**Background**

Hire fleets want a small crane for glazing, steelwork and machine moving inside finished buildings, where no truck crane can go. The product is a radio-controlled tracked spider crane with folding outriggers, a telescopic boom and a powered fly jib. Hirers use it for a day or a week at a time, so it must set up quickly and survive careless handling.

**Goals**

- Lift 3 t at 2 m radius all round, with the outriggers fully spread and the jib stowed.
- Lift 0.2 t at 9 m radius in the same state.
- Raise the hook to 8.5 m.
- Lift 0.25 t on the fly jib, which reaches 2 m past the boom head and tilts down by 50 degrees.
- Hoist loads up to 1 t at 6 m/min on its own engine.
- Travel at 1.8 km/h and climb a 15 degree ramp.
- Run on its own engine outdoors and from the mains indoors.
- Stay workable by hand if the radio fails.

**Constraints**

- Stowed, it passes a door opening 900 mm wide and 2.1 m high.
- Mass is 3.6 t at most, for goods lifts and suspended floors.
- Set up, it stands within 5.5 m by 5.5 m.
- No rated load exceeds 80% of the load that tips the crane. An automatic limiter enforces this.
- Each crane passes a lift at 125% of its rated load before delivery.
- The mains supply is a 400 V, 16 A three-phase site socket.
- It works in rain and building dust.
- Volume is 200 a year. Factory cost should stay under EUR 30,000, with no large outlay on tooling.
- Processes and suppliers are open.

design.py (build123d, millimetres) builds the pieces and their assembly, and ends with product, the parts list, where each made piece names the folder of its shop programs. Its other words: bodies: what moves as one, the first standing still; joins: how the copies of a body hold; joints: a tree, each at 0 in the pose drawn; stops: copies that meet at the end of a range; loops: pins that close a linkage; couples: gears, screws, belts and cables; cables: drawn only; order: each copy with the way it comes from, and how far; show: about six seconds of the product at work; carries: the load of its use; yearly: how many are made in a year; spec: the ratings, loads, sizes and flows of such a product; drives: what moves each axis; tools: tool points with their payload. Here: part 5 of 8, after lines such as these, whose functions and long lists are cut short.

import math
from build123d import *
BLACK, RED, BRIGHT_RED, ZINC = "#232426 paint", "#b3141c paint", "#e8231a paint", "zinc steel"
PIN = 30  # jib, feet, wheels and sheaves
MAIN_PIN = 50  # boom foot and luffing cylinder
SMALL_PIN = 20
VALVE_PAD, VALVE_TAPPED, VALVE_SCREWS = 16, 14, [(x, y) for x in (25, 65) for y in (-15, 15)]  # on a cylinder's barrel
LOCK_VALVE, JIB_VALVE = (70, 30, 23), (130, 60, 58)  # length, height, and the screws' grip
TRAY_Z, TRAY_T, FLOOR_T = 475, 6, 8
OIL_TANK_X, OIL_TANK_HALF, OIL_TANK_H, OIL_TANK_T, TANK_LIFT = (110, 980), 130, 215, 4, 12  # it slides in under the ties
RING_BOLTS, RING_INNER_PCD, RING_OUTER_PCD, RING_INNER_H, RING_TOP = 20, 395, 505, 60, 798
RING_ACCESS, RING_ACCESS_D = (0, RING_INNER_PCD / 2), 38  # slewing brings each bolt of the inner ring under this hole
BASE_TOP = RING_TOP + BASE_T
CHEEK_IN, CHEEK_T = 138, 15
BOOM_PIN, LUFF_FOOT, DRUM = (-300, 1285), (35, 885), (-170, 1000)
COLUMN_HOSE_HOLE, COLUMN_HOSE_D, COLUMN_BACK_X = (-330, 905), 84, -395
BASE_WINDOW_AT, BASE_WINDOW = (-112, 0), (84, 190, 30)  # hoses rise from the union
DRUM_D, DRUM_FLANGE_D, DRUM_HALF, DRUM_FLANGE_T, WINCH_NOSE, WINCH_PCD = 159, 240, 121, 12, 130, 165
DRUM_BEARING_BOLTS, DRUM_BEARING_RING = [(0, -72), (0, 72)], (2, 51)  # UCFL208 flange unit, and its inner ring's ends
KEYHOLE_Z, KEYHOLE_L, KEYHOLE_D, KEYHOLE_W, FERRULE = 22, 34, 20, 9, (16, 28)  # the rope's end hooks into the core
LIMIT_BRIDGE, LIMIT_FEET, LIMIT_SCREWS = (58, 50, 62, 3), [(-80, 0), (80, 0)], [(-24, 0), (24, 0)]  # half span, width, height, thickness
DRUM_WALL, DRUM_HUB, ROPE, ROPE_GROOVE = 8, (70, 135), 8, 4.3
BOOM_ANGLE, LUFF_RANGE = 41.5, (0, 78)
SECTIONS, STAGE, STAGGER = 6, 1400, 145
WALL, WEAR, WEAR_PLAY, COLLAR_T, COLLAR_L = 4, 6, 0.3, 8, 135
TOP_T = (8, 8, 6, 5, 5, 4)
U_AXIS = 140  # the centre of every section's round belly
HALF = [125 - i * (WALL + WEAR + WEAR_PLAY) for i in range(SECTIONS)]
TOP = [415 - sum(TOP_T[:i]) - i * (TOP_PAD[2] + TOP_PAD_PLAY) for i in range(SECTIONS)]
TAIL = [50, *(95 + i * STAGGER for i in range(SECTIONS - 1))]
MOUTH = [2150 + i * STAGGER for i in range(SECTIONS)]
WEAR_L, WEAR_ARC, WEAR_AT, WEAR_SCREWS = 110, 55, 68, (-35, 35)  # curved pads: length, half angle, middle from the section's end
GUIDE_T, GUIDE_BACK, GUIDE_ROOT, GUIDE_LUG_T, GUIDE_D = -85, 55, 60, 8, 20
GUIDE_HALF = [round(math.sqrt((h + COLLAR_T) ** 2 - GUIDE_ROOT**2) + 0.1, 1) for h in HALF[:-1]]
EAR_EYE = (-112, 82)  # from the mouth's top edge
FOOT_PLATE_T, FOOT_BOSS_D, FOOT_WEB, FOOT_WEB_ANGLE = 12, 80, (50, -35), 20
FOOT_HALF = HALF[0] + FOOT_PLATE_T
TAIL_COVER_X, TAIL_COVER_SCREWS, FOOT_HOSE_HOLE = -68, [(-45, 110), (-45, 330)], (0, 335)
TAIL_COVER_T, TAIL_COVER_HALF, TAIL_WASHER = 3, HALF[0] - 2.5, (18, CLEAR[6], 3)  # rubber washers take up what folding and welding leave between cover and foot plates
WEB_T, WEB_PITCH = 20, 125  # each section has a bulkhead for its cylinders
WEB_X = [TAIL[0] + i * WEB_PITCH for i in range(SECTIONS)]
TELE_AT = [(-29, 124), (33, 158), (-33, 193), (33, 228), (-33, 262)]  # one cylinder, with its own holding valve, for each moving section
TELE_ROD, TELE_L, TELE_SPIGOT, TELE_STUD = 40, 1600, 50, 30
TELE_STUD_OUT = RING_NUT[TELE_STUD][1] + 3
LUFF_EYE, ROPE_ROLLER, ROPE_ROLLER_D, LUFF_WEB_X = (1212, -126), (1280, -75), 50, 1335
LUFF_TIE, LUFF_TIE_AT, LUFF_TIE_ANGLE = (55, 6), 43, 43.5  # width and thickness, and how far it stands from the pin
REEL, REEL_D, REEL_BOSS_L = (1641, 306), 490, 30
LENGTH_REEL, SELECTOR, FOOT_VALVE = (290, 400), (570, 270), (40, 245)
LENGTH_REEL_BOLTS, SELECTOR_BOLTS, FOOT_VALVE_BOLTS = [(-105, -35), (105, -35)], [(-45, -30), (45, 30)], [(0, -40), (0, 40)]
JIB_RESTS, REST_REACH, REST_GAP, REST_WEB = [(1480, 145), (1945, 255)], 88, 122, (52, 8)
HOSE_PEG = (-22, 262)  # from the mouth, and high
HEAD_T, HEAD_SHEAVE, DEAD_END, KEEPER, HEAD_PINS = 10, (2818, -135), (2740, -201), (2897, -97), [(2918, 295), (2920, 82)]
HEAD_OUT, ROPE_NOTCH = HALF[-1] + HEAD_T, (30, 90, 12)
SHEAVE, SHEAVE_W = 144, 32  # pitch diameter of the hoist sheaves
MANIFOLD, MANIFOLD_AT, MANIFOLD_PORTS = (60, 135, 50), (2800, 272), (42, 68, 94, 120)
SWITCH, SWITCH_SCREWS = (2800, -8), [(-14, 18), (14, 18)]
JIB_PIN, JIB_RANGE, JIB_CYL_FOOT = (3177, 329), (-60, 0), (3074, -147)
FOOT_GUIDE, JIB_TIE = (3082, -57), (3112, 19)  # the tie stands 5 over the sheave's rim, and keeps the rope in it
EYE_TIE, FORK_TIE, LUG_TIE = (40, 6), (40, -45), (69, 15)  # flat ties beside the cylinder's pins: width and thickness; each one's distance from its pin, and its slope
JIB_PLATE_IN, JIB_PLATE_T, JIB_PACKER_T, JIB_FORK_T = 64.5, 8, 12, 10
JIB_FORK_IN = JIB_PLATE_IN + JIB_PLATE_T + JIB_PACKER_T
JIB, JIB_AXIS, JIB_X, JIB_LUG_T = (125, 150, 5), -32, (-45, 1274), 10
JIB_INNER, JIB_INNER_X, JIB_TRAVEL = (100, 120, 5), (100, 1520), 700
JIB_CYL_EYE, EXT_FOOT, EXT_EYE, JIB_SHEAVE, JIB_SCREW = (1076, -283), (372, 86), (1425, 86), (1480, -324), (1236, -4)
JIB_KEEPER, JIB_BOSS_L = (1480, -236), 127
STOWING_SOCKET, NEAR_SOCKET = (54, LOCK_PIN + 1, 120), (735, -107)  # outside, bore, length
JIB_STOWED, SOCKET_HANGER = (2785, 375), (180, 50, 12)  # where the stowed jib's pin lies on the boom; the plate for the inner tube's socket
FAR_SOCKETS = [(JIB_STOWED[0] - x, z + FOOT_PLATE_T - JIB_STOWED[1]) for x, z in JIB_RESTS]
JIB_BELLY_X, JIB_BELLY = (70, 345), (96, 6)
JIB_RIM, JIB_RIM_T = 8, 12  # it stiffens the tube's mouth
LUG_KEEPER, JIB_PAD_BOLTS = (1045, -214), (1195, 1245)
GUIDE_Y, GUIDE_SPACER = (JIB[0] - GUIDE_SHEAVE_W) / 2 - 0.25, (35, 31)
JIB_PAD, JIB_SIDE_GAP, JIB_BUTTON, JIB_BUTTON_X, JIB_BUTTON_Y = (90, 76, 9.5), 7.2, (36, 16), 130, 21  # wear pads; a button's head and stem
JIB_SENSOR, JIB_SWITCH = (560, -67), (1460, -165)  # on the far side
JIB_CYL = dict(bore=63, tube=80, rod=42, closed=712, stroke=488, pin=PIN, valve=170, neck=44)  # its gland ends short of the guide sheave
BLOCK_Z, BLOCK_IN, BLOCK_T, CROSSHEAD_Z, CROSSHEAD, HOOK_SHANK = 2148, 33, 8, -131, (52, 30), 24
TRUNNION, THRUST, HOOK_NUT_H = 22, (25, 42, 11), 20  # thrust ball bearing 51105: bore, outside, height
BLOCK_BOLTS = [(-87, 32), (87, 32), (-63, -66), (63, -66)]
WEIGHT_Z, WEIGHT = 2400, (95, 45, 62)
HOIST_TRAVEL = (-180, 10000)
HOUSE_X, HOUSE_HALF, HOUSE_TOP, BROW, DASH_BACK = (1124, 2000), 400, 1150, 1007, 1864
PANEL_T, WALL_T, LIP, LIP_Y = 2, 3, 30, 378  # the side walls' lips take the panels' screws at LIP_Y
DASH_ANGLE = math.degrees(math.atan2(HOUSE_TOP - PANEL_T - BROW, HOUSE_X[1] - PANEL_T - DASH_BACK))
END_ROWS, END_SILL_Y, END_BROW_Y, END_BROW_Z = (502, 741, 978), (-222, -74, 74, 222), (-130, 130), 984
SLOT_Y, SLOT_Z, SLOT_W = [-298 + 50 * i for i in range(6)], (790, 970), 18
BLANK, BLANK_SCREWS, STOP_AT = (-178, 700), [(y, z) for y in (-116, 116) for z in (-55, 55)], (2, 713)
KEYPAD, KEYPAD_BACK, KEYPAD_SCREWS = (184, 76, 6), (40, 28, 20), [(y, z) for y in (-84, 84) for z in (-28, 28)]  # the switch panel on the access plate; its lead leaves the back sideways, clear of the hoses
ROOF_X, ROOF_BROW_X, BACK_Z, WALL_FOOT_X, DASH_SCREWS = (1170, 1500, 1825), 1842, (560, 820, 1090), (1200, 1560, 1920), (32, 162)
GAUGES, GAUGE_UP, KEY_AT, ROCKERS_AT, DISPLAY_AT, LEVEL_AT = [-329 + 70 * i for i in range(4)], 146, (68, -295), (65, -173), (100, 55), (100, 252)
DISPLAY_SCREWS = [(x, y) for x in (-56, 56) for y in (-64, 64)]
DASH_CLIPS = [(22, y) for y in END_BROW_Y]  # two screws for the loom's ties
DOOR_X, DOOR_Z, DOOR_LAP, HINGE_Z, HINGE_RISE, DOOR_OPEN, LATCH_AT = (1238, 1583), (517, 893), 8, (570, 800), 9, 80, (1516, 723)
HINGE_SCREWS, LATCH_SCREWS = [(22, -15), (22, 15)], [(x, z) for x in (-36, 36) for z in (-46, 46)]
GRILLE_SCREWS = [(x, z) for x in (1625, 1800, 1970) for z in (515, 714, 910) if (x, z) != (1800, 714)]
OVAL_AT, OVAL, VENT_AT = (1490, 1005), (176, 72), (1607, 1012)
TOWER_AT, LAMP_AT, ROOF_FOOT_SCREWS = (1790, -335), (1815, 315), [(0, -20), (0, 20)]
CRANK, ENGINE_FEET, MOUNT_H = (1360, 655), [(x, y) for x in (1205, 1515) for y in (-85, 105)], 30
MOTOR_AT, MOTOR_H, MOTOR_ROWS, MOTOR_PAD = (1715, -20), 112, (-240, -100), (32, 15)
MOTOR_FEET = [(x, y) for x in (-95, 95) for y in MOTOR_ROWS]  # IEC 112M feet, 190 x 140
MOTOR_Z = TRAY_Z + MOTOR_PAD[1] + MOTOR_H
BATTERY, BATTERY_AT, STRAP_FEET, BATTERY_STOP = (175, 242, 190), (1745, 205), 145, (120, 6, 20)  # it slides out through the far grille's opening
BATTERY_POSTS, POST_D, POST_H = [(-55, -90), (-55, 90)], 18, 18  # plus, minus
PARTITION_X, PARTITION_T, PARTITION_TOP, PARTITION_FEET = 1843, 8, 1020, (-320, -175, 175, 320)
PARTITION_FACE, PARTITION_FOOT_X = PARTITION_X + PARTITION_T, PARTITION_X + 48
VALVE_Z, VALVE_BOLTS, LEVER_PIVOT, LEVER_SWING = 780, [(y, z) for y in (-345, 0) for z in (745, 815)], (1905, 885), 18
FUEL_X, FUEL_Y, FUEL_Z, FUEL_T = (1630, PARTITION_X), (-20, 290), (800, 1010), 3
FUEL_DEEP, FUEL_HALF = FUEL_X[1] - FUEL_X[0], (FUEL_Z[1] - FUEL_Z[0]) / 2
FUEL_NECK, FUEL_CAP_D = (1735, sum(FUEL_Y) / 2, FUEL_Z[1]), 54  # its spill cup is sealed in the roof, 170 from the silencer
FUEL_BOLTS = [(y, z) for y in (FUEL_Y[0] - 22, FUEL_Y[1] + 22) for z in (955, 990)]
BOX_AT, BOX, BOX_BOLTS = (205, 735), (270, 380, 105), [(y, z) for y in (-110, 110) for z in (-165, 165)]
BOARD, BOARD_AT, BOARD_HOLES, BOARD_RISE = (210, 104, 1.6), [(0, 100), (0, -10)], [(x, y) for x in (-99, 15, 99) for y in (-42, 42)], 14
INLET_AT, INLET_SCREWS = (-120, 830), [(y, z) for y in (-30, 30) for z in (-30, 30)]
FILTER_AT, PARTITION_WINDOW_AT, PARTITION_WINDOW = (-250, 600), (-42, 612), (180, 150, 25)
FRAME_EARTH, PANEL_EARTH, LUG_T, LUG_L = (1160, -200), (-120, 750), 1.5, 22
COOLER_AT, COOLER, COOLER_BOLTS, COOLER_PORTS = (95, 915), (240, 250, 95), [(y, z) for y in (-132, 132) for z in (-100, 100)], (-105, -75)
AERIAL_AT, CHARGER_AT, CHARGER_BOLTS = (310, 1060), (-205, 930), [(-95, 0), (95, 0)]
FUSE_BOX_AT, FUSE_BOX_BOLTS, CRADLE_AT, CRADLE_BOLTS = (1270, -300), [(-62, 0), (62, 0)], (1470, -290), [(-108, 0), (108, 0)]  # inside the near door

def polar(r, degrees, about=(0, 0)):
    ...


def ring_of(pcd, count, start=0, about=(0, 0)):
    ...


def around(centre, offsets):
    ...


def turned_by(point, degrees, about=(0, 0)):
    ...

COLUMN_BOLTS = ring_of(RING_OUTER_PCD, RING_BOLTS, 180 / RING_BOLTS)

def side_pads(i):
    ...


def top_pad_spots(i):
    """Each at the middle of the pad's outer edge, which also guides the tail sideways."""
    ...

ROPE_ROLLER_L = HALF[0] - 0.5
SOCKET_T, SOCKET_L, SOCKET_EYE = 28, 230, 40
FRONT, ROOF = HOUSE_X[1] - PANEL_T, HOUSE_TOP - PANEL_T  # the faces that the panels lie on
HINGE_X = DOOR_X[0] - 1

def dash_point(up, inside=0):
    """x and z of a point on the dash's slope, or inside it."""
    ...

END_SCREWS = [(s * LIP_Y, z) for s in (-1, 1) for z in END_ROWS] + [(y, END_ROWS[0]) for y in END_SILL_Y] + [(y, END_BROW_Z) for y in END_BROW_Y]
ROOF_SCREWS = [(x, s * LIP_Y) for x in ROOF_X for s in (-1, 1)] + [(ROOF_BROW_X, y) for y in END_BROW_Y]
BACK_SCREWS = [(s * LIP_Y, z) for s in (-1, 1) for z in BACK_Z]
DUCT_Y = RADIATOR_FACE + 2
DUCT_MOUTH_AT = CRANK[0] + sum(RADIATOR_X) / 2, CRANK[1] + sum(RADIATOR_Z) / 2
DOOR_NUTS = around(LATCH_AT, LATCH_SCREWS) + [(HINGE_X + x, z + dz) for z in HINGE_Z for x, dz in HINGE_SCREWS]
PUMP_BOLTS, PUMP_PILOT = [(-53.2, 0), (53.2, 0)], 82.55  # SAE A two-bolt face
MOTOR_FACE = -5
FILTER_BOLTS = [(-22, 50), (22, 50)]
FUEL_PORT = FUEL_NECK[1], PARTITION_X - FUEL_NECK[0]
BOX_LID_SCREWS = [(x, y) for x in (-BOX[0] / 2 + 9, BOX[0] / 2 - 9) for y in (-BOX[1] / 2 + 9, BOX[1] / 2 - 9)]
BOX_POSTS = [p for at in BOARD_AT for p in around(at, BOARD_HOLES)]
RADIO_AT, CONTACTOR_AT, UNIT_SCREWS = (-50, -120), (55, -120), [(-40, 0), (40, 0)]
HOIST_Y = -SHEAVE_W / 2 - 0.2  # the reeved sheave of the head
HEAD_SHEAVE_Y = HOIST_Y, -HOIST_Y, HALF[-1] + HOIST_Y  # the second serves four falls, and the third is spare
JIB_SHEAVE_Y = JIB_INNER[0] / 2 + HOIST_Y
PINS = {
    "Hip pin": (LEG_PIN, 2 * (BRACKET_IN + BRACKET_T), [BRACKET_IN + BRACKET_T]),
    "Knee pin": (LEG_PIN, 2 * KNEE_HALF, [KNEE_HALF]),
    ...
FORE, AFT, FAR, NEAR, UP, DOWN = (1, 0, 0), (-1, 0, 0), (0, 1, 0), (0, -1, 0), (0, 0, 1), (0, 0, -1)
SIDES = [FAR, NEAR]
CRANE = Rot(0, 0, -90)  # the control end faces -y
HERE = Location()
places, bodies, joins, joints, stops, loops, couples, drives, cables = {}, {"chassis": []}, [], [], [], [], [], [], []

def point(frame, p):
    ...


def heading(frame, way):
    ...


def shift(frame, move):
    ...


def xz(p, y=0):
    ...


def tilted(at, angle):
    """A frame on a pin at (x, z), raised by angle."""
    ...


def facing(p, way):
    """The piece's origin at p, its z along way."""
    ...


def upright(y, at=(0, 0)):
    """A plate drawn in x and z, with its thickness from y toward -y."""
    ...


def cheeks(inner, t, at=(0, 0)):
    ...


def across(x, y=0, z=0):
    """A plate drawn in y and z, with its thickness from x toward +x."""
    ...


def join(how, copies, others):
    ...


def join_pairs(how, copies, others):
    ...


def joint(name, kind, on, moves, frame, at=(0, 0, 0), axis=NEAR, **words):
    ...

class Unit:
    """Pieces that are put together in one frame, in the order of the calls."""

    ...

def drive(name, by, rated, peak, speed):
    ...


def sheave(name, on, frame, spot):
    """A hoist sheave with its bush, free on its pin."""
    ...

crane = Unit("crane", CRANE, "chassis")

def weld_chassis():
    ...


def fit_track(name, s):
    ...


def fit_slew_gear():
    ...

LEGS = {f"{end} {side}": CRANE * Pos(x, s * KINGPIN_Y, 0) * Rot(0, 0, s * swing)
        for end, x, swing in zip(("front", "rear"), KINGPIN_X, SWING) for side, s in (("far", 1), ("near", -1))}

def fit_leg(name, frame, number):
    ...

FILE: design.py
def fit_power_unit():
    crane.put("Earth lug M8", Pos(*FRAME_EARTH, TRAY_Z) * Rot(0, 0, 90), UP, 20)
    crane.screws("Bolt M8x10", [(*FRAME_EARTH, TRAY_Z + LUG_T)], UP)
    crane.screwed("Fuse box", Pos(*FUSE_BOX_AT, TRAY_Z), "Button screw M6x10", FUSE_BOX_BOLTS, 3)
    crane.bought([(piece, Pos(*CRADLE_AT, TRAY_Z)) for piece in ("Transmitter cradle", "Transmitter")], UP, 60)
    crane.screws("Button screw M6x10", [(x, y, TRAY_Z + 3) for x, y in around(CRADLE_AT, CRADLE_BOLTS)], UP)
    crane.put("Engine mount", [Pos(x, y, TRAY_Z) for x, y in ENGINE_FEET], UP, 40)
    crane.screws("Bolt M10x20", [(x, y, TRAY_Z - FLOOR_T) for x, y in ENGINE_FEET], DOWN)
    battery = crane.put("Battery", Pos(*BATTERY_AT, TRAY_Z), UP, 300)
    crane.put("Battery clamp", [Pos(*BATTERY_AT, TRAY_Z) * Rot(0, 0, a) for a in (0, 180)], UP, 300)
    crane.screws("Bolt M8x12", [(BATTERY_AT[0], BATTERY_AT[1] + y, TRAY_Z + 3) for y in (-STRAP_FEET, STRAP_FEET)], UP)
    join("clamp", crane.put("Battery fuse", Pos(*around(BATTERY_AT, BATTERY_POSTS)[0], TRAY_Z + BATTERY[2]), UP, 30), battery)
    for name, piece, pump, spot, y, way in (("engine set", "Diesel engine", "Engine pump", Pos(*xz(CRANK)), -205, NEAR), ("motor set", "Mains motor", "Motor pump", Pos(*MOTOR_AT, MOTOR_Z), MOTOR_FACE, FAR)):
        unit = Unit(name, CRANE * spot, "chassis")
        unit.put(piece, HERE)
        unit.put(pump, Plane((0, y, 0), x_dir=FORE, z_dir=way).location, way, 30)
        unit.screws("Cap screw M10x30", [(x, y + 12 * way[1], z) for x, z in PUMP_BOLTS], way)
        crane.take(unit, UP, 400)
        if name == "engine set":
            crane.screws("Bolt M10x22", [(x, y, TRAY_Z + MOUNT_H + 12) for x, y in ENGINE_FEET], UP)
    for s in (-1, 1):
        crane.put("Bolt M12x25", [Pos(MOTOR_AT[0] + x, MOTOR_AT[1] + y, MOTOR_Z - MOTOR_H + 12) for x, y in MOTOR_FEET if s * x > 0])
        crane.reroute((0, 0, 26), (s * 26, 0, 0), (0, 0, 600))

    tank = Unit("fuel tank", CRANE * Plane((PARTITION_X, 0, sum(FUEL_Z) / 2), x_dir=FAR, z_dir=AFT).location, "chassis")
    hood = tank.put("Fuel tank hood", HERE)
    bottom, top = cheeks(FUEL_HALF - FUEL_T, FUEL_T)
    sides = tank.put("Fuel tank side", bottom, FAR, weld=hood) + tank.put("Fuel tank top", top, NEAR, weld=hood)
    tank.put("Fuel tank floor", Pos(0, 0, TANK_LIFT), DOWN, weld=hood + sides)
    tank.put("Fuel filler", facing(xz(FUEL_PORT, -FUEL_HALF), NEAR), NEAR, 20, weld=sides[1:])
    tank.put("Heat shield", HERE, UP, 60, weld=hood)
    unit = Unit("control rack", CRANE, "chassis")
    unit.put("Partition", HERE)
    unit.wind("Partition trim", across(PARTITION_X, *PARTITION_WINDOW_AT))
    unit.take(tank, AFT, 100)
    unit.screws("Bolt M8x12", [(PARTITION_X - FUEL_T, y, z) for y, z in FUEL_BOLTS], AFT)
    unit.screwed("Charger", Plane((PARTITION_X, *CHARGER_AT), x_dir=FAR, z_dir=AFT).location, "Button screw M6x10", CHARGER_BOLTS, 3)
    levers = [("Valve lever", Plane(xz(LEVER_PIVOT, y), x_dir=DOWN, z_dir=FORE).location, f"lever {k}") for k, y in enumerate(SLOT_Y, 1)]
    valve = unit.bought([("Valve bank", HERE), *levers], FORE, 100)
    for (_, spot, body), copy in zip(levers, valve[1:]):
        joint(body, "hinge", "chassis", body, CRANE * spot, range=[-LEVER_SWING, LEVER_SWING], holds_by=[copy, valve[0]])
        stops.extend({"joint": body, "at": at, "between": [copy, valve[0]]} for at in (-LEVER_SWING, LEVER_SWING))
    unit.screws("Cap screw M8x22", [(PARTITION_FACE + 14, y, z) for y, z in VALVE_BOLTS], FORE)
    unit.put("Return filter", across(PARTITION_FACE, *FILTER_AT), FORE)
    unit.screws("Cap screw M8x16", [(PARTITION_FACE + 8, y, z) for y, z in around(FILTER_AT, FILTER_BOLTS)], FORE)
    box = Unit("control box", CRANE * across(PARTITION_FACE, *BOX_AT), "chassis")
    box.steps = unit.steps
    box.put("Control box", HERE)
    box.screws("Button screw M6x10", [(x, y, 3) for x, y in BOX_BOLTS], UP)
    box.put("Driver board", [Pos(x, y, BOARD_RISE) for x, y in BOARD_AT], UP)
    box.screws("Cap screw M3x8", [(x, y, BOARD_RISE + BOARD[2]) for x, y in BOX_POSTS], UP)
    for piece, at in (("Radio receiver", RADIO_AT), ("Contactor", CONTACTOR_AT)):
        box.put(piece, Pos(*at, BOARD_RISE), UP)
        box.screws("Cap screw M4x10", [(x, y, BOARD_RISE + 3) for x, y in around(at, UNIT_SCREWS)], UP)
    box.put("Control box lid", Pos(0, 0, BOX[2]), UP, 40)
    box.screws("Button screw M5x16", [(x, y, BOX[2] + 4) for x, y in BOX_LID_SCREWS], UP)
    crane.take(unit, UP, 650)
    crane.screws("Bolt M8x16", [(PARTITION_FOOT_X, y, TRAY_Z - FLOOR_T) for y in PARTITION_FEET], DOWN)


DASH = CRANE * Plane((FRONT, 0, BROW), x_dir=xz(polar(1, 180 - DASH_ANGLE)), z_dir=xz(polar(1, 270 - DASH_ANGLE))).location  # z points inward

def fit_housing():
    for side, s in (("far", 1), ("near", -1)):
        out, skin = (0, s, 0), s * HOUSE_HALF
        on_wall = lambda at, proud=0: Plane(xz(at, skin + s * proud), x_dir=FORE, z_dir=out).location
        lying = upright(skin + PANEL_T * (s > 0))
        unit = Unit(side + " wall", CRANE, "chassis")
        wall = unit.put(side.capitalize() + " wall", upright(skin))
        if side == "far":
            unit.put("Radiator duct", on_wall((0, 0), DUCT_Y - HOUSE_HALF), NEAR, weld=wall)
        inward, inside, lip_y = (0, -s, 0), skin - s * WALL_T, s * LIP_Y
        unit.clinch(6, wall, [xz(p, inside) for p in GRILLE_SCREWS], inward)
        unit.clinch(5, wall, [(HINGE_X - x, inside, z + dz) for z in HINGE_Z for x, dz in HINGE_SCREWS], inward)
        unit.clinch(6, wall, [(FRONT - WALL_T, lip_y, z) for z in END_ROWS], AFT)
        unit.clinch(6, wall, [(x, lip_y, ROOF - WALL_T) for x in ROOF_X], DOWN)
        unit.clinch(6, wall, [(HOUSE_X[0] + PANEL_T + WALL_T, lip_y, z) for z in BACK_Z], FORE)
        unit.clinch(6, wall, [xz(dash_point(up, 2 * WALL_T), lip_y) for up in DASH_SCREWS], xz(polar(1, 270 - DASH_ANGLE)))
        unit.clinch(8, wall, [(x, lip_y, TRAY_Z + WALL_T) for x in WALL_FOOT_X], UP)
        unit.wind("Edge trim", on_wall(OVAL_AT, -WALL_T))
        if side == "far":
            unit.wind("Duct trim", on_wall(DUCT_MOUTH_AT, DUCT_Y - HOUSE_HALF))

        door, latch = side + " door", side + " latch"
        leaf = Unit(door, CRANE, door)
        sheet = leaf.put(door.capitalize(), lying)
        leaf.clinch(5, sheet, [xz(p, skin) for p in DOOR_NUTS], inward)
        lock = leaf.bought([("Latch dish", on_wall(LATCH_AT, PANEL_T)), ("Latch handle", on_wall(LATCH_AT, PANEL_T), latch)], out, 60)
        leaf.screws("Button screw M5x6", [xz(p, skin + s * (PANEL_T + 2)) for p in around(LATCH_AT, LATCH_SCREWS)], out)
        unit.take(leaf, out, 80)
        unit.put("Latch cam", on_wall(LATCH_AT, PANEL_T), inward, body=latch)
        unit.reroute((0, -s * 15, 0), (-100, 0, 0), (0, -s * 100, 0))
        for z in HINGE_Z:
            hinge = unit.bought([("Hinge leaf", on_wall((HINGE_X, z))), ("Hinge flap", on_wall((HINGE_X, z)), door)], out, 40)
        unit.screws("Button screw M5x12", [(HINGE_X - x, skin + s * 6, z + dz) for z in HINGE_Z for x, dz in HINGE_SCREWS], out)
        unit.screws("Button screw M5x10", [(HINGE_X + x, skin + s * (6 + PANEL_T), z + dz) for z in HINGE_Z for x, dz in HINGE_SCREWS], out, door)
        crane.take(unit, out, 200)
        crane.screws("Bolt M8x16", [(x, lip_y, TRAY_Z - FLOOR_T) for x in WALL_FOOT_X], DOWN)
        crane.put("Grille", lying, out, 40)
        crane.screws("Button screw M6x10", [xz(p, skin + s * PANEL_T) for p in GRILLE_SCREWS], out)
        joint(door, "hinge", "chassis", door, CRANE, (HINGE_X, skin + s * HINGE_RISE, sum(HINGE_Z) / 2), (0, 0, s), range=[0, DOOR_OPEN], after={latch: 180})
        joint(latch, "hinge", door, latch, CRANE * on_wall(LATCH_AT), axis=UP, holds_by=lock)
        stops.extend([{"joint": door, "at": DOOR_OPEN, "between": hinge}, {"joint": door, "at": 0, "between": sheet + wall}])
    back = Unit("back panel", CRANE, "chassis")
    panel = back.put("Back panel", across(HOUSE_X[0]))
    back.clinch(5, panel, [(HOUSE_X[0] + PANEL_T, y, z) for y, z in around(INLET_AT, INLET_SCREWS)], FORE)
    back.screws("Button screw M6x12", [(HOUSE_X[0], *PANEL_EARTH)], AFT)
    back.put("Earth lug M6", across(HOUSE_X[0] + PANEL_T, *PANEL_EARTH) * Rot(0, 0, 180), FORE, 15)
    back.put("Lock nut M6", facing((HOUSE_X[0] + PANEL_T + LUG_T, *PANEL_EARTH), FORE), FORE, 15)
    back.put("Mains inlet", Plane((HOUSE_X[0], *INLET_AT), x_dir=FAR, z_dir=AFT).location, AFT, 40)
    back.screws("Button screw M5x10", [(HOUSE_X[0] - 6, y, z) for y, z in around(INLET_AT, INLET_SCREWS)], AFT)
    back.clinch(6, panel, [(HOUSE_X[0] + PANEL_T, y, z) for y, z in around(COOLER_AT, COOLER_BOLTS)], FORE)
    back.put("Oil cooler", Plane((HOUSE_X[0], *COOLER_AT), x_dir=FAR, z_dir=AFT).location, AFT, 40)
    back.screws("Button screw M6x12", [(HOUSE_X[0] - 3, y, z) for y, z in around(COOLER_AT, COOLER_BOLTS)], AFT)
    back.put("Aerial", facing((HOUSE_X[0], *AERIAL_AT), AFT), AFT, 20)
    back.put("Switch nut", across(HOUSE_X[0] + PANEL_T, *AERIAL_AT), FORE, 20)
    crane.take(back, UP, 700)
    crane.screws("Button screw M6x10", [(HOUSE_X[0], y, z) for y, z in BACK_SCREWS], AFT)

    dash = Unit("dash", DASH, "chassis")
    panel = dash.put("Dash", HERE)
    dash.clinch(5, panel, [(x, y, WALL_T) for x, y in around(DISPLAY_AT, DISPLAY_SCREWS)], UP)
    dash.clinch(6, panel, [(x, y, WALL_T) for x, y in DASH_CLIPS], UP)
    dash.screws("Button screw M6x10", [(x, y, 0) for x, y in DASH_CLIPS], DOWN)
    lips = Unit("dash lips", CRANE, "chassis")
    lips.steps = dash.steps
    lips.clinch(6, panel, [(FRONT - WALL_T, y, END_BROW_Z) for y in END_BROW_Y], AFT)
    lips.clinch(6, panel, [(ROOF_BROW_X, y, ROOF - WALL_T) for y in END_BROW_Y], DOWN)
    outward = lambda at: Pos(*at, 0) * Rot(180, 0, 0)
    for piece, nut, spots in (("Gauge", "Gauge nut", [(GAUGE_UP, y) for y in GAUGES]), ("Level gauge", "Level gauge nut", [LEVEL_AT]), ("Key switch", "Switch nut", [KEY_AT])):
        dash.put(piece, [outward(at) for at in spots], DOWN, 60)
        dash.put(nut, [Pos(*at, WALL_T) for at in spots], UP, 50)
    join("snap", dash.put("Rocker switches", outward(ROCKERS_AT), DOWN, 45), panel)
    dash.bought([("Limiter", outward(DISPLAY_AT)), ("Limiter screen", outward(DISPLAY_AT))], DOWN, 50)
    dash.screws("Button screw M5x12", [(x, y, -6) for x, y in around(DISPLAY_AT, DISPLAY_SCREWS)], DOWN)
    normal = xz(polar(1, 90 - DASH_ANGLE))
    crane.take(dash, normal, 150)
    crane.screws("Button screw M6x10", [xz(dash_point(up), s * LIP_Y) for up in DASH_SCREWS for s in (-1, 1)], normal)

    end = Unit("end panel", CRANE, "chassis")
    end.clinch(5, end.put("End panel", across(FRONT)), [(FRONT, y, z) for y, z in around(BLANK, BLANK_SCREWS)], AFT)
    end.bought([(piece, across(HOUSE_X[1], *STOP_AT)) for piece in ("Stop bezel", "Stop button")], FORE, 45)
    end.put("Switch nut", across(FRONT - 6, *STOP_AT), AFT, 40)
    keys = Unit("switch plate", CRANE, "chassis")
    keys.clinch(5, keys.put("Access plate", across(HOUSE_X[1], *BLANK)), [(HOUSE_X[1], y, z) for y, z in around(BLANK, KEYPAD_SCREWS)], AFT)
    keys.put("Switch panel", across(HOUSE_X[1] + PANEL_T, *BLANK), FORE, 40)
    keys.screws("Button screw M5x10", [(HOUSE_X[1] + PANEL_T + KEYPAD[2], y, z) for y, z in around(BLANK, KEYPAD_SCREWS)], FORE)
    end.take(keys, FORE, 40)
    end.screws("Button screw M5x6", [(HOUSE_X[1] + PANEL_T, y, z) for y, z in around(BLANK, BLANK_SCREWS)], FORE)
    crane.take(end, FORE, 150)
    crane.screws("Button screw M6x10", [(HOUSE_X[1], y, z) for y, z in END_SCREWS], FORE)

    roof = Unit("roof", CRANE, "chassis")
    roof.clinch(5, roof.put("Roof", Pos(0, 0, ROOF)), [(x, y, ROOF) for at in (TOWER_AT, LAMP_AT) for x, y in around(at, ROOF_FOOT_SCREWS)], DOWN)
    roof.wind("Filler grommet", Pos(*FUEL_NECK[:2], ROOF))
    crane.take(roof, UP, 60)
    crane.screws("Button screw M6x10", [(x, y, HOUSE_TOP) for x, y in ROOF_SCREWS], UP)
    crane.bought([(piece, Pos(*TOWER_AT, HOUSE_TOP)) for piece in ("Tower foot", "Green lens", "Amber lens", "Red lens", "Tower cap")], UP, 60)
    crane.screws("Button screw M5x10", [(x, y, HOUSE_TOP + 5) for x, y in around(TOWER_AT, ROOF_FOOT_SCREWS)], UP)
    crane.put("Work lamp", Pos(*LAMP_AT, HOUSE_TOP), UP, 60)
    crane.screws("Button screw M5x10", [(x, y, HOUSE_TOP + 4) for x, y in around(LAMP_AT, ROOF_FOOT_SCREWS)], UP)


def fit_column():
    unit = Unit("column", CRANE, "column")
    base = unit.put("Column base", Pos(0, 0, RING_TOP))
    far, near = cheeks(CHEEK_IN, CHEEK_T)
    sides = unit.put("Column far cheek", far, FAR, weld=base) + unit.put("Column near cheek", near, NEAR, weld=base)
    unit.put("Column back", across(COLUMN_BACK_X), AFT, weld=sides)
    unit.wind("Column base trim", Pos(*BASE_WINDOW_AT, RING_TOP))
    for spot in cheeks(CHEEK_IN, CHEEK_T, COLUMN_HOSE_HOLE):
        unit.wind("Column cheek trim", spot)
    crane.take(unit, UP, 200)
    crane.screws("Bolt M16x45", [(x, y, BASE_TOP) for x, y in COLUMN_BOLTS], UP, "column")
    join("press", crane.put("Access plug", Pos(*RING_ACCESS, BASE_TOP), UP, 15, body="column"), base)

    axle = lambda y: Plane(xz(DRUM, y), x_dir=FORE, z_dir=NEAR).location
    drum = Unit("drum", CRANE, "drum")
    hub_end = DRUM_HALF + DRUM_FLANGE_T
    hub = drum.put("Drum hub", axle(hub_end - DRUM_HUB[1] / 2))
    web = drum.put("Drum web", axle(hub_end - DRUM_HUB[1] + 2 * DRUM_FLANGE_T), NEAR, 40, weld=hub)
    core = drum.put("Drum core", axle(DRUM_HALF), NEAR, 140, weld=web)
    drum.put("Drum far flange", axle(hub_end), FAR, weld=core + hub)
    drum.put("Drum near flange", axle(-DRUM_HALF), NEAR, weld=core)
    flush = math.sqrt(DRUM_D**2 - KEYHOLE_D**2) / 2
    drum.put("Keeper plug", axle(DRUM_HALF) * facing((flush, 0, KEYHOLE_Z), FORE), FORE, 20)  # with threadlocker, and the first turns lie over it
    join("linked", [drum.wind("Wound rope", axle(DRUM_HALF - 0.5))], core)
    crane.take(drum, UP, 500)
    skin = CHEEK_IN + CHEEK_T
    winch = crane.bought([("Winch drive", axle(-skin), "column"), ("Winch shaft", axle(-skin), "drum")], NEAR, 330)
    crane.screws("Cap screw M12x30", [xz(p, -skin - 15) for p in ring_of(WINCH_PCD, 6, 0, DRUM)], NEAR, "column")
    crane.put("Drum spacer", facing(xz(DRUM, hub_end), FAR), FAR, 80, body="drum")
    outside = Plane(xz(DRUM, skin), x_dir=FORE, z_dir=FAR).location
    crane.bought([("Drum bearing", outside, "column"), ("Drum bearing ring", outside, "drum")], FAR, 60)
    crane.screws("Bolt M12x30", [xz(p, skin + 15) for p in around(DRUM, DRUM_BEARING_BOLTS)], FAR, "column")
    limit, seat = Unit("lowering limit", CRANE * outside, "column"), Pos(0, 0, LIMIT_BRIDGE[2])
    limit.put("Limit bridge", HERE)
    limit.bought([("Lowering limit", seat), ("Lowering limit shaft", seat, "drum")], UP, 30)
    limit.screws("Button screw M5x10", [(x, y, LIMIT_BRIDGE[2] - LIMIT_BRIDGE[3]) for x, y in LIMIT_SCREWS], DOWN)
    crane.take(limit, FAR, 80)
    crane.screws("Bolt M8x16", [xz(p, skin + LIMIT_BRIDGE[3]) for p in around(DRUM, LIMIT_FEET)], FAR, "column")
    joint("winch", "hinge", "column", "drum", CRANE, xz(DRUM), FAR)  # turning forward pays the rope out
    drive("winch", winch, 2300, 2600, 160)


BOOM = CRANE * tilted(BOOM_PIN, BOOM_ANGLE)
FLY = BOOM * Pos(*xz(JIB_PIN))
in_crane = lambda p: turned_by(p, BOOM_ANGLE, BOOM_PIN)
section = lambda i: f"section {i + 1}"
HEAD_BODY = section(SECTIONS - 1)
SOCKET_Y = -HEAD_OUT - 0.5 - SOCKET_T / 2


def weld_section(i):
    unit = Unit(section(i), BOOM, section(i))
    shell = unit.put(f"Shell {i + 1}", HERE)
    mouth = MOUTH[i]
    web = unit.put(f"Bulkhead {i + 1}", across(WEB_X[i]), AFT, 200, weld=shell)
    lid = unit.put(f"Top plate {i + 1}", Pos(0, 0, TOP[i] - TOP_T[i]), UP, weld=shell + web)
    if i:
        unit.put("Pad keeper", top_pad_spots(i), UP, 30, weld=lid)
    if i < SECTIONS - 1:
        collar = unit.put(f"Collar {i + 1}", HERE, FORE, 150, weld=shell)
        unit.put("Guide lug" if i else "Red guide lug", cheeks(GUIDE_HALF[i], GUIDE_LUG_T, (mouth - GUIDE_BACK, 0)), DOWN, weld=collar)
        if i < 2:
            unit.put("Hose peg", facing((mouth + HOSE_PEG[0], -HALF[i] - COLLAR_T, HOSE_PEG[1]), NEAR), NEAR, weld=collar)
    else:
        plates = unit.put("Head plate", cheeks(HALF[i], HEAD_T), SIDES, weld=shell)
        unit.put("Head end", across(mouth), FORE, weld=shell + plates)
        unit.put("Hose manifold", Pos(*xz(MANIFOLD_AT, -HEAD_OUT)), NEAR, weld=plates[1:])
    if i == 0:
        plates = unit.put("Boom foot plate", cheeks(HALF[0], FOOT_PLATE_T), SIDES, weld=shell)
        unit.put("Boom foot web", tilted(FOOT_WEB, FOOT_WEB_ANGLE) * Pos(0, 0, -8), DOWN, weld=shell + plates)
        boss = unit.put("Boom foot boss", facing((0, 0, 0), FAR), FAR, 290, weld=plates)
        plates = unit.put("Luffing plate", cheeks(HALF[0], FOOT_PLATE_T), SIDES, weld=shell)
        unit.put("Luffing web", across(LUFF_WEB_X), DOWN, 150, weld=shell + plates)
        unit.put("Luffing tie", tilted(LUFF_EYE, LUFF_TIE_ANGLE) * Pos(0, 0, -LUFF_TIE_AT - LUFF_TIE[1]), DOWN, weld=plates)
        unit.put("Reel boss", facing(xz(REEL, -HALF[0] - REEL_BOSS_L / 2), NEAR), NEAR, weld=shell)
        for x, z in JIB_RESTS:
            lugs = unit.put("Jib rest", [Pos(x, HALF[0], z + rise) for rise in (0, FOOT_PLATE_T + REST_GAP)], FAR, weld=shell)
            unit.put("Jib rest web", across(x - REST_WEB[1] / 2, HALF[0], z + FOOT_PLATE_T + REST_GAP / 2), FAR, 140, weld=shell + lugs)
        unit.bushes(MAIN_PIN, boss, facing((0, 0, 0), FAR), 2 * CHEEK_IN)
    return unit


def dress_section(unit, i):
    """Pads and rope guides of one section, before it takes the next."""
    tail, mouth, top = TAIL[i], MOUTH[i], TOP[i]
    if i:
        unit.put(f"Tail pad {i + 1}", Pos(tail + WEAR_AT, 0, 0), DOWN)
        unit.screws("Countersunk screw M4x10", [(tail + WEAR_AT + x, 0, U_AXIS - HALF[i] - WEAR + 0.8) for x in WEAR_SCREWS], DOWN)
        unit.put("Top pad", top_pad_spots(i), UP, 30)
    if i < SECTIONS - 1:
        for s in (-1, 1):
            unit.put("Side pad", [facing(xz(p, s * HALF[i]), (0, s, 0)) for p in side_pads(i)], None)
            unit.reroute((0, -s * 16, 0), (140, 0, 0))
            unit.set_screws([xz(p, s * (HALF[i] - WALL)) for p in side_pads(i)], (0, s, 0), WALL + COLLAR_T)
        unit.put("Cable eye", Plane((mouth + EAR_EYE[0], -HALF[i] - COLLAR_T, top + EAR_EYE[1]), x_dir=FORE, z_dir=NEAR).location, NEAR, 12)
        unit.put(f"Guide bar {i + 1}", facing((mouth - GUIDE_BACK, 0, GUIDE_T), FAR), DOWN, 60)
        for s in (-1, 1):
            unit.screws("Bolt M8x20", [(mouth - GUIDE_BACK, s * (GUIDE_HALF[i] + GUIDE_LUG_T), GUIDE_T)], (0, s, 0))


def dress_head(unit):
    for k, y in enumerate(HEAD_SHEAVE_Y, 1):
        unit.take(sheave(f"head sheave {k}", HEAD_BODY, BOOM, facing(xz(HEAD_SHEAVE, y), FAR)), DOWN, 200)
    for piece, s in (("Head spacer", -1), ("Head washer", 1)):
        unit.put(piece, facing(xz(HEAD_SHEAVE, s * (SHEAVE_W + 0.4)), (0, s, 0)), DOWN, 130)
    unit.pin("Head pin", xz(HEAD_SHEAVE), FAR)
    join("press", unit.put("Head plug", facing((MOUTH[-1] + 8, *TELE_AT[-1]), FORE), FORE, 15), ["Head end-1"])
    unit.screws("Bolt M10x180", [xz(KEEPER, -HEAD_OUT)], NEAR)
    unit.put("Lock nut M10", facing(xz(KEEPER, HEAD_OUT), FAR), FAR, 20)
    port = lambda s, y: (MANIFOLD_AT[0] + s * MANIFOLD[0] / 2, -HEAD_OUT - y, MANIFOLD_AT[1])
    unit.put("Hose end", [facing(port(-1, y), AFT) for y in MANIFOLD_PORTS], AFT, 15)
    for y in MANIFOLD_PORTS:
        spot = Plane(port(1, y), x_dir=DOWN, z_dir=FORE).location
        unit.bought([("Quick coupler", spot), ("Dust cap", spot)], FORE, 15)
    unit.put("Overwind switch", upright(-HEAD_OUT, SWITCH), NEAR, 40)
    unit.screws("Cap screw M5x45", [xz(p, -HEAD_OUT - 36) for p in around(SWITCH, SWITCH_SCREWS)], NEAR)
    unit.put("Rope socket", tilted(DEAD_END, -BOOM_ANGLE) * upright(SOCKET_Y + SOCKET_T / 2), NEAR, 50, body="rope socket")
    unit.put("Socket spacer", facing(xz(DEAD_END, 0.05 - HALF[-1]), FAR), AFT, 60)
    unit.pin("Socket pin", xz(DEAD_END, HEAD_OUT - PINS["Socket pin"][1] / 2))
    joint("rope socket", "hinge", HEAD_BODY, "rope socket", BOOM, xz(DEAD_END, SOCKET_Y), slack=True)


def fit_boom():
    inner = None
    seat = lambda i, k: across(WEB_X[i] + WEB_T, *TELE_AT[k])
    nut = lambda i, k: facing((WEB_X[i], *TELE_AT[k]), AFT)
    for i in reversed(range(SECTIONS)):
        unit = weld_section(i)
        dress_section(unit, i)
        if i:  # the cylinder that moves this section goes in first, while its nut can be reached
            valve = [("Sequence valve", seat(i, i - 1))] if inner else []
            ram = unit.bought([("Telescope cylinder", seat(i, i - 1)), ("Telescope rod", seat(i - 1, i - 1), section(i - 1)), *valve], FORE, 2400)
            join("weld", ram[2:], ram[:1])  # by the cylinder's maker, before the cartridges go in
            unit.put(f"Ring nut M{TELE_SPIGOT}", nut(i, i - 1), AFT, 250)
            drive(f"stage {i}", ram[1::-1], 43000, 47500, 210)
        if inner is None:
            dress_head(unit)
        else:
            unit.take(inner, FORE, 2300)
            drawn_out = {"aside": {copy: shift(BOOM, (320, 0, 0)) for copy in inner.copies}}
            unit.put(f"Mouth pad {i + 1}", Pos(MOUTH[i] - WEAR_AT, 0, 0), FORE, 140, **drawn_out)
            unit.screws("Bolt M8x16", [(MOUTH[i] - WEAR_AT + x, 0, U_AXIS - HALF[i] - COLLAR_T) for x in WEAR_SCREWS], DOWN)
            unit.put(f"Ring nut M{TELE_STUD}", nut(i, i), AFT, 100)
            unit.put("Rod banjo", nut(i, i) * Pos(0, 0, TELE_STUD_OUT), AFT, 100)  # its pipes are joined and tested at the open tail, before this section is nested
            joint(f"stage {i + 1}", "slide", unit.body, inner.body, BOOM, (MOUTH[i] - WEAR_AT, 0, U_AXIS), FORE, range=[0, STAGE])
        inner = unit
    unit.wind("Hose hole trim", upright(-HALF[0], FOOT_HOSE_HOLE))
    cover = Unit("tail cover", BOOM, unit.body)
    sheet = cover.put("Boom tail cover", HERE)
    for s in (-1, 1):
        cover.clinch(6, sheet, [xz(p, s * (TAIL_COVER_HALF - TAIL_COVER_T)) for p in TAIL_COVER_SCREWS], (0, -s, 0))
        join("glue", cover.put("Rubber washer", [facing(xz(p, s * TAIL_COVER_HALF), (0, s, 0)) for p in TAIL_COVER_SCREWS], (0, s, 0), 10), sheet)
    unit.take(cover, AFT, 60)
    for s in (-1, 1):
        unit.screws("Button screw M6x25", [xz(p, s * FOOT_HALF) for p in TAIL_COVER_SCREWS], (0, s, 0))
    for piece, at, bolts, screw, rise in (("Length reel", LENGTH_REEL, LENGTH_REEL_BOLTS, "Bolt M8x16", 8), ("Selector valve", SELECTOR, SELECTOR_BOLTS, "Cap screw M8x70", 60), ("Holding valve", FOOT_VALVE, FOOT_VALVE_BOLTS, "Cap screw M8x45", 35)):
        unit.put(piece, upright(-FOOT_HALF, at), NEAR, 60)
        unit.screws(screw, [xz(p, -FOOT_HALF - rise) for p in around(at, bolts)], NEAR)
    for k, (x, z) in enumerate(JIB_RESTS, 1):
        top = (x, HALF[0] + REST_REACH, z + REST_GAP + 2 * FOOT_PLATE_T)
        unit.put("Jib lock pin", Pos(*top), UP, 175, body=f"jib lock {k}")
        joint(f"jib lock {k}", "slide", section(0), f"jib lock {k}", BOOM, top, UP, range=[0, 170], comes_out=True)
    boss = facing(xz(REEL, -HALF[0] - REEL_BOSS_L), NEAR)
    reel = unit.bought([("Hose reel hub", boss), ("Hose reel", boss, "hose reel")], NEAR, 60)
    unit.put("Cap screw M20x65", boss * Pos(0, 0, 40), NEAR, 300)
    join("press", unit.put("Access plug", boss * Pos(0, 0, 270), NEAR, 15), reel[:1])
    joint("hose reel", "hinge", section(0), "hose reel", BOOM * boss, axis=UP)
    for side, s in (("near", -1), ("far", 1)):
        roller = Unit(side + " rope roller", BOOM * facing(xz(ROPE_ROLLER, s * HALF[0] / 2), FAR), "rope roller")
        roller.bushes(SMALL_PIN, roller.put("Rope roller", HERE), HERE, ROPE_ROLLER_L)
        unit.take(roller, xz(polar(1, LUFF_TIE_ANGLE - 90)), 120)
    unit.pin("Roller pin", xz(ROPE_ROLLER))
    joint("rope roller", "hinge", section(0), "rope roller", BOOM, xz(ROPE_ROLLER))
    cylinder, spot, _ = crane.ram("luffing", ("Luffing cylinder", "Luffing cylinder rod"), LUFF_FOOT, in_crane(LUFF_EYE), "column", section(0), FORE, 330)
    crane.pin("Column pin", xz(LUFF_FOOT), body="column")
    crane.take(unit, UP, 400)
    crane.pin("Column pin", xz(BOOM_PIN), body="column")
    crane.pin("Luffing pin", xz(in_crane(LUFF_EYE)), body=section(0))
    joint("luff", "hinge", "column", section(0), BOOM, range=[a - BOOM_ANGLE for a in LUFF_RANGE])
    # Load chart in t, at most 80% of what tips the crane. The limiter takes its row from the leg, slew and jib sensors, and bars
    # the crane's motions until all four legs are swung out and bear on the ground. Beyond two stages out 1.5 t at most, and right out 1 t.
    #   radius, m                                               2    3     4     5     6     7     8     9
    #   knees flat, inner legs out; jib stowed; sides and tail  3.0  1.3   1.0   0.75  0.6   0.48  0.38  0.3
    #     the same, within 60 degrees of the control end        3.0  1.3   1.0   0.75  0.55  0.39  0.3   0.24
    #     the same, jib on; all round                           2.8  1.15  0.85  0.6   0.37  0.23  0.14  0.09
    #   knees bent or inner legs in; jib stowed; all round      3.0  1.3   0.93  0.53  0.33  0.23  0.16  0.13
    #     the same, jib on                                      2.8  1.15  0.73  0.35  0.17  0.07  barred
    # The chart asks 79 kN m at most, and 160 bar where the lever suits it least: 3 t at 2 m with two stages out. At the 200 bar relief the cylinder
    drive("luff", cylinder, 115000, 128000, 5)
    return CRANE * spot


def fit_jib():
    unit = Unit("fly jib", BOOM, HEAD_BODY)
    tie = lambda pin, away, slope: tilted(pin, slope) * Pos(-EYE_TIE[0] / 2, 0, -away - EYE_TIE[1])
    web = unit.put("Jib bracket web", across(3000))
    plates = unit.put("Jib bracket plate", cheeks(JIB_PLATE_IN, JIB_PLATE_T), SIDES, weld=web)
    packers = unit.put("Jib packer", cheeks(JIB_PLATE_IN + JIB_PLATE_T, JIB_PACKER_T), SIDES)
    forks = unit.put("Jib fork plate", cheeks(JIB_FORK_IN, JIB_FORK_T), SIDES)
    join_pairs("weld", packers * 2, plates + forks)
    unit.put("Jib tie", facing(xz(JIB_TIE, -JIB_FORK_IN - JIB_FORK_T - 4), FAR), FAR, 210, weld=forks)
    unit.put("Fork tie", tie(JIB_CYL_FOOT, *FORK_TIE), DOWN, weld=forks)
    unit.put("Guide sheave", facing(xz(FOOT_GUIDE, GUIDE_Y), FAR), xz(polar(1, -30)), 160, body="foot guide")
    for piece, s in (("Guide spacer", -1), ("Guide washer", 1)):
        unit.put(piece, facing(xz(FOOT_GUIDE, s * JIB_FORK_IN), (0, -s, 0)), FORE)
    unit.pin("Guide pin", xz(FOOT_GUIDE))

    jib = Unit("jib", FLY, "jib")
    tube = jib.put("Jib tube", Pos(0, 0, JIB_AXIS))
    boss = jib.put("Jib boss", facing((0, 0, 0), FAR), FAR, 140, weld=tube)
    lugs = jib.put("Jib cylinder lug", cheeks(JIB[0] / 2, JIB_LUG_T), SIDES, weld=tube)
    jib.put("Lug tie", tie(JIB_CYL_EYE, *LUG_TIE), DOWN, weld=lugs)
    for piece, t in (("Extension lug", JIB_LUG_T), ("Jib doubler", 6), ("Jib mouth plate", 6)):
        jib.put(piece, cheeks(JIB[0] / 2, t), SIDES, weld=tube)
    jib.put("Jib rim", across(JIB_X[1] - JIB_RIM_T, 0, JIB_AXIS), FORE, 20, weld=tube)
    jib.put("Jib belly plate", Pos(0, 0, JIB_AXIS - JIB[1] / 2 - JIB_BELLY[1]), DOWN, weld=tube)
    beside = (JIB[0] + STOWING_SOCKET[0]) / 2
    jib.put("Jib stowing socket", [Pos(*xz(FAR_SOCKETS[1], beside)), Pos(*xz(NEAR_SOCKET, -beside))], SIDES, weld=tube)
    jib.bushes(PIN, boss, facing((0, 0, 0), FAR), JIB_BOSS_L)
    tip = Unit("jib tip", FLY, "jib tip")
    tube = tip.put("Jib inner tube", Pos(0, 0, JIB_AXIS))
    plates = tip.put("Jib head plate", cheeks(JIB_INNER[0] / 2, JIB_LUG_T), SIDES, weld=tube)
    tip.put("Jib nose", across(JIB_INNER_X[1]), FORE, weld=tube + plates)
    hanger = tip.put("Socket hanger", upright(JIB_INNER[0] / 2 + SOCKET_HANGER[2], FAR_SOCKETS[0]) * Rot(0, 0, 90) * Pos(10, 0, 0), FAR, weld=tube)
    tip.put("Jib stowing socket", Pos(*xz(FAR_SOCKETS[0], (JIB_INNER[0] + STOWING_SOCKET[0]) / 2 + SOCKET_HANGER[2])), FAR, weld=hanger)
    tip.take(sheave("jib sheave", "jib tip", FLY, facing(xz(JIB_SHEAVE, JIB_SHEAVE_Y), FAR)), DOWN, 200)
    tip.put("Jib spacer", facing(xz(JIB_SHEAVE, 0.2 - JIB_INNER[0] / 2), FAR), DOWN, 130)
    tip.pin("Jib head pin", xz(JIB_SHEAVE))
    tip.screws("Bolt M10x140", [xz(JIB_KEEPER, -JIB_INNER[0] / 2 - JIB_LUG_T)], NEAR)
    tip.put("Lock nut M10", facing(xz(JIB_KEEPER, JIB_INNER[0] / 2 + JIB_LUG_T), FAR), FAR, 20)
    far_plate = JIB_INNER[0] / 2 + JIB_LUG_T
    tip.put("Overwind switch", Plane(xz(JIB_SWITCH, far_plate), x_dir=AFT, z_dir=FAR).location, FAR, 40)
    tip.screws("Cap screw M5x45", [xz(p, far_plate + 36) for p in around(JIB_SWITCH, SWITCH_SCREWS)], FAR)
    tip.put("Jib tail pad", [facing((JIB_BUTTON_X, y, JIB_AXIS + s * JIB_INNER[1] / 2), (0, 0, s)) for s in (-1, 1) for y in (-JIB_BUTTON_Y, JIB_BUTTON_Y)], None, 10)
    tip.put("Jib tail guide", [facing((JIB_BUTTON_X, s * JIB_INNER[0] / 2, JIB_AXIS), (0, s, 0)) for s in (-1, 1)], None, 10)
    jib.take(tip, FORE, 1250)
    jib.put("Jib mouth pad", [Pos(0, 0, JIB_AXIS) * Rot(a, 0, 0) * Pos(0, 0, JIB[2] - JIB[1] / 2) for a in (0, 180)], FORE, 110)
    for s in (-1, 1):
        jib.screws("Bolt M8x12", [(x, 0, JIB_AXIS + s * JIB[1] / 2) for x in JIB_PAD_BOLTS], (0, 0, s))
        wall = JIB[0] / 2 - JIB[2]
        jib.put("Jib side pad", facing(xz(JIB_SCREW, s * wall), (0, s, 0)), FORE, 70)
        jib.set_screws([xz(JIB_SCREW, s * (wall - 3))], (0, s, 0), 3 + JIB[2] + 6)
    jib.tilt_sensor(Plane(xz(JIB_SENSOR, JIB[0] / 2), x_dir=FORE, z_dir=FAR).location)
    extender, _, _ = jib.ram("extension cylinder", ("Extension cylinder", "Extension cylinder rod"), EXT_FOOT, EXT_EYE, "jib", "jib tip", UP, 120)
    jib.pin("Jib pin", xz(EXT_FOOT))
    jib.pin("Jib head pin", xz(EXT_EYE), body="jib tip")
    eye = around(JIB_PIN, [JIB_CYL_EYE])[0]
    cylinder, spot, _ = unit.ram("jib cylinder", ("Jib cylinder", "Jib cylinder rod"), JIB_CYL_FOOT, eye, HEAD_BODY, "jib", FORE, 300)
    unit.pin("Fork pin", xz(JIB_CYL_FOOT))
    pad = spot * Rot(180, 0, 0) * Pos(JIB_CYL["valve"], 0, JIB_CYL["tube"] / 2 + VALVE_PAD)
    unit.screwed("Jib holding valve", pad, "Cap screw M8x70", VALVE_SCREWS, JIB_VALVE[2], "jib cylinder barrel")
    unit.take(jib, FORE, 200)
    unit.pin("Jib pin", xz(JIB_PIN))
    # The jib lifts 0.3 t on one fall: from the rope roller through the head's notch, over the foot guide, under the eye guide, whose keeper
    # is the lugs' tie, and over its own sheave, with the wedge socket in place of a sheave on the block's pin, and the overwind weight hung on the jib's switch.
    unit.put("Guide sheave", facing(xz(eye, GUIDE_Y), FAR), xz(polar(1, LUG_TIE[1])), 140, body="eye guide")
    for name, holder, at in (("foot guide", HEAD_BODY, FOOT_GUIDE), ("eye guide", "jib", eye)):
        joint(name, "hinge", holder, name, BOOM, xz(at, GUIDE_Y), FAR)
    keeper = around(JIB_PIN, [LUG_KEEPER])[0]
    unit.screws("Bolt M10x160", [xz(keeper, -JIB[0] / 2 - JIB_LUG_T)], NEAR, "jib")
    unit.put("Lock nut M10", facing(xz(keeper, JIB[0] / 2 + JIB_LUG_T), FAR), FAR, 20, body="jib")
    unit.pin("Jib pin", xz(eye), body="jib")
    crane.take(unit, xz(polar(1, BOOM_ANGLE)), 200)
    for piece, at in zip(("Head pin", "Fork pin"), HEAD_PINS):
        crane.pin(piece, xz(in_crane(at)), FAR, HEAD_BODY)
    joint("jib luff", "hinge", HEAD_BODY, "jib", FLY, range=list(JIB_RANGE))
    joint("jib extension", "slide", "jib", "jib tip", FLY, (JIB_X[1], 0, JIB_AXIS), FORE, range=[0, JIB_TRAVEL])
    drive("jib luff", cylinder, 20000, 26000, 4)
    drive("jib extension", extender, 35000, 39000, 70)
    return BOOM * spot


LIVE_FALL = Vector(in_crane(HEAD_SHEAVE)[0] + SHEAVE / 2, HOIST_Y, in_crane(HEAD_SHEAVE)[1])
DEAD_FALL = Vector(in_crane(DEAD_END)[0], SOCKET_Y, in_crane(DEAD_END)[1] - SOCKET_L)
BLOCK_TURN = math.degrees(math.atan2((LIVE_FALL - DEAD_FALL).Y, (LIVE_FALL - DEAD_FALL).X))

BLOCK = CRANE * Pos((LIVE_FALL + DEAD_FALL).X / 2, (LIVE_FALL + DEAD_FALL).Y / 2, BLOCK_Z) * Rot(0, 0, BLOCK_TURN) * Pos(0, -HOIST_Y, 0)
CHAIN_TOP = Vector(*xz(in_crane((SWITCH[0], SWITCH[1] - 50)), -HEAD_OUT - 20))
HOOK_SEAT = (0, 0, CROSSHEAD_Z + CROSSHEAD[1] / 2 - 163)


def fit_hook():
    unit = Unit("hook block", BLOCK, "hook block")
    swivel = Pos(0, 0, CROSSHEAD_Z + CROSSHEAD[1] / 2)
    unit.put("Crosshead", upright(0, (0, CROSSHEAD_Z)), body="crosshead")
    unit.put("Hook", swivel, DOWN, 90, body="hook")
    unit.bought([("Thrust bearing", swivel, "crosshead"), ("Thrust washer", swivel * Pos(0, 0, THRUST[2] - 3), "hook")], UP, 40)
    unit.put("Hook nut", swivel * Pos(0, 0, THRUST[2]), UP, 30, body="hook")
    unit.put("Block cheek", cheeks(BLOCK_IN, BLOCK_T), SIDES, 40)
    for k, y in enumerate((HOIST_Y, -HOIST_Y), 1):
        unit.take(sheave(f"block sheave {k}", "hook block", BLOCK, facing((0, y, 0), FAR)), UP, 180)
    unit.pin("Block pin", (0, 0, 0))
    unit.put("Block spacer", [facing(xz(p, -BLOCK_IN), FAR) for p in BLOCK_BOLTS], [FORE if x > 0 else AFT for x, _ in BLOCK_BOLTS], 70)
    unit.screws("Bolt M10x100", [xz(p, BLOCK_IN + BLOCK_T) for p in BLOCK_BOLTS], FAR)
    unit.put("Lock nut M10", [facing(xz(p, -BLOCK_IN - BLOCK_T), NEAR) for p in BLOCK_BOLTS], NEAR, 25)
    crane.take(unit, DOWN, 300)
    away = DEAD_FALL - CHAIN_TOP
    crane.put("Overwind weight", Pos(CHAIN_TOP.X, CHAIN_TOP.Y, WEIGHT_Z) * Rot(0, 0, math.degrees(math.atan2(away.Y, away.X))), NEAR, 150, body="overwind weight")
    joint("hoist", "cord", HEAD_BODY, "hook block", CRANE, tuple(LIVE_FALL), DOWN, range=list(HOIST_TRAVEL))
    joint("hook tilt", "hinge", "hook block", "crosshead", BLOCK, (0, 0, CROSSHEAD_Z), slack=True)
    joint("hook swivel", "hinge", "crosshead", "hook", BLOCK * swivel, axis=UP)
    joint("overwind chain", "cord", HEAD_BODY, "overwind weight", CRANE, tuple(CHAIN_TOP), DOWN, range=[-40, 0])  # no winch: the rising block lifts the weight and slackens its chain
    # Reeved on two falls, on which the limiter cuts out at 1.5 t, a fifth of what the rope bears. The full 3 t takes four, over the spare sheaves,
    # and the limiter's four-fall setting; the rope then reaches the ground with two stages out, as far as the chart allows that load.
    # The ratio is that of the third layer
    couples.append({"follows": "hoist", "drive": "winch", "ratio": math.radians(DRUM_D / 2 + 2.5 * ROPE) / 2, "drum": "Drum core-1"})


weld_chassis()
fit_slew_gear()
fit_power_unit()
fit_housing()
LEG_RAMS = {name: fit_leg(name, frame, k) for k, (name, frame) in enumerate(LEGS.items(), 1)}
fit_track("far", 1)
fit_track("near", -1)
fit_column()
LUFFING = fit_boom()
JIB_LUFFING = fit_jib()
fit_hook()


# ======== Ropes, hoses and wiring

ROPE_STEEL, HOSE, RED_WIRE, BLACK_WIRE, EARTH_WIRE = "steel", "black rubber", "red plastic", "black plastic", "#9acd32 plastic"


def on(body, frame):
    """Stations of a cable on one body: a point, and the cable's way there if it is given."""
    return lambda x, y, z, way=None: (body, point(frame, (x, y, z)), way and heading(frame, way))


def lay(d, finish, *stations):
    """Where a station gives no way, the cable runs evenly between its neighbours."""
    spots = [Vector(p) for _, p, _ in stations]
    legs = [(b - a).normalized() for a, b in zip(spots, spots[1:])]
    ways = [[round(v, 4) for v in (a + b).normalized()] for a, b in zip(legs[:1] + legs, legs + legs[-1:])]
    cables.append({"d": d, "finish": finish, "through": [[body, p, way or even] for (body, p, way), even in zip(stations, ways)]})


def straight(a, b):
    way = [round(v, 4) for v in (Vector(b[1]) - Vector(a[1])).normalized()]
    return (*a[:2], way), (*b[:2], way)


def wrap(station, centre, r, y, angles):
    """Stations round a sheave whose pin lies along y."""
    sense = 90 if angles[-1] > angles[0] else -90
    return [station(*xz(polar(r, a, centre), y), xz(polar(1, a + sense))) for a in angles]


def spiral(station, x, axis, r, turns):
    """Stations of a spiral lead along x, about the axis (y, z); it starts and ends at the bottom."""
    steps, pitch = 8 * turns, (x[1] - x[0]) / turns
    return [station(x[0] + pitch * k / 8, *polar(r, 45 * k - 90, axis), (pitch, *polar(2 * math.pi * r, 45 * k))) for k in range(steps + 1)]


base, turret, block_, fly = on("chassis", CRANE), on("column", CRANE), on("hook block", BLOCK), on("jib", FLY)
stage = [on(section(i), BOOM) for i in range(SECTIONS)]
foot, head, hanging = stage[0], stage[-1], on(HEAD_BODY, CRANE)


def reeve_ropes():
    leaves = turret(*xz(polar(DRUM_D / 2 + 3 * ROPE, BOOM_ANGLE + 96, DRUM), HOIST_Y))  # off the top of the drum, so that it clears the luffing cylinder at every boom angle
    roller = foot(ROPE_ROLLER[0], HOIST_Y, ROPE_ROLLER[1] + (ROPE_ROLLER_D + ROPE) / 2 + 0.5)
    lay(ROPE, ROPE_STEEL, *straight(leaves, roller))
    lay(ROPE, ROPE_STEEL, (*roller[:2], heading(BOOM, FORE)), *wrap(head, HEAD_SHEAVE, SHEAVE / 2 + 0.2, HOIST_Y, (90, 45, 0, -BOOM_ANGLE)))
    turn = wrap(block_, (0, 0), SHEAVE / 2 + 0.2, HOIST_Y, (0, -45, -90, -135, -180))
    lay(ROPE, ROPE_STEEL, hanging(*LIVE_FALL, DOWN), turn[0])
    lay(ROPE, ROPE_STEEL, *turn, on("rope socket", CRANE)(*DEAD_FALL, UP))
    lay(6, ZINC, hanging(*CHAIN_TOP, DOWN), on("overwind weight", CRANE)(CHAIN_TOP.X, CHAIN_TOP.Y, WEIGHT_Z + WEIGHT[2], DOWN))  # a link chain


UNDER_FLOOR, ON_TANK, UNDER_DECK, DROP_X = 454, 541, 684, 1926


def from_valve(port, y, z=UNDER_FLOOR, x=DROP_X):
    """Down from the valve bank, through the floor, and aft in a lane of its own."""
    drop = 0.62 * (y - 45)
    return [base(x, port, VALVE_Z - 55, DOWN), base(x, drop, 495, DOWN), base(x - 48, drop, z - 7, AFT), base(1620, y, z, AFT)]


def over_tank(y):
    return [base(1120, y, UNDER_FLOOR, AFT), base(1055, y, 497, (-1, 0, 2)), base(990, y, ON_TANK, AFT)]
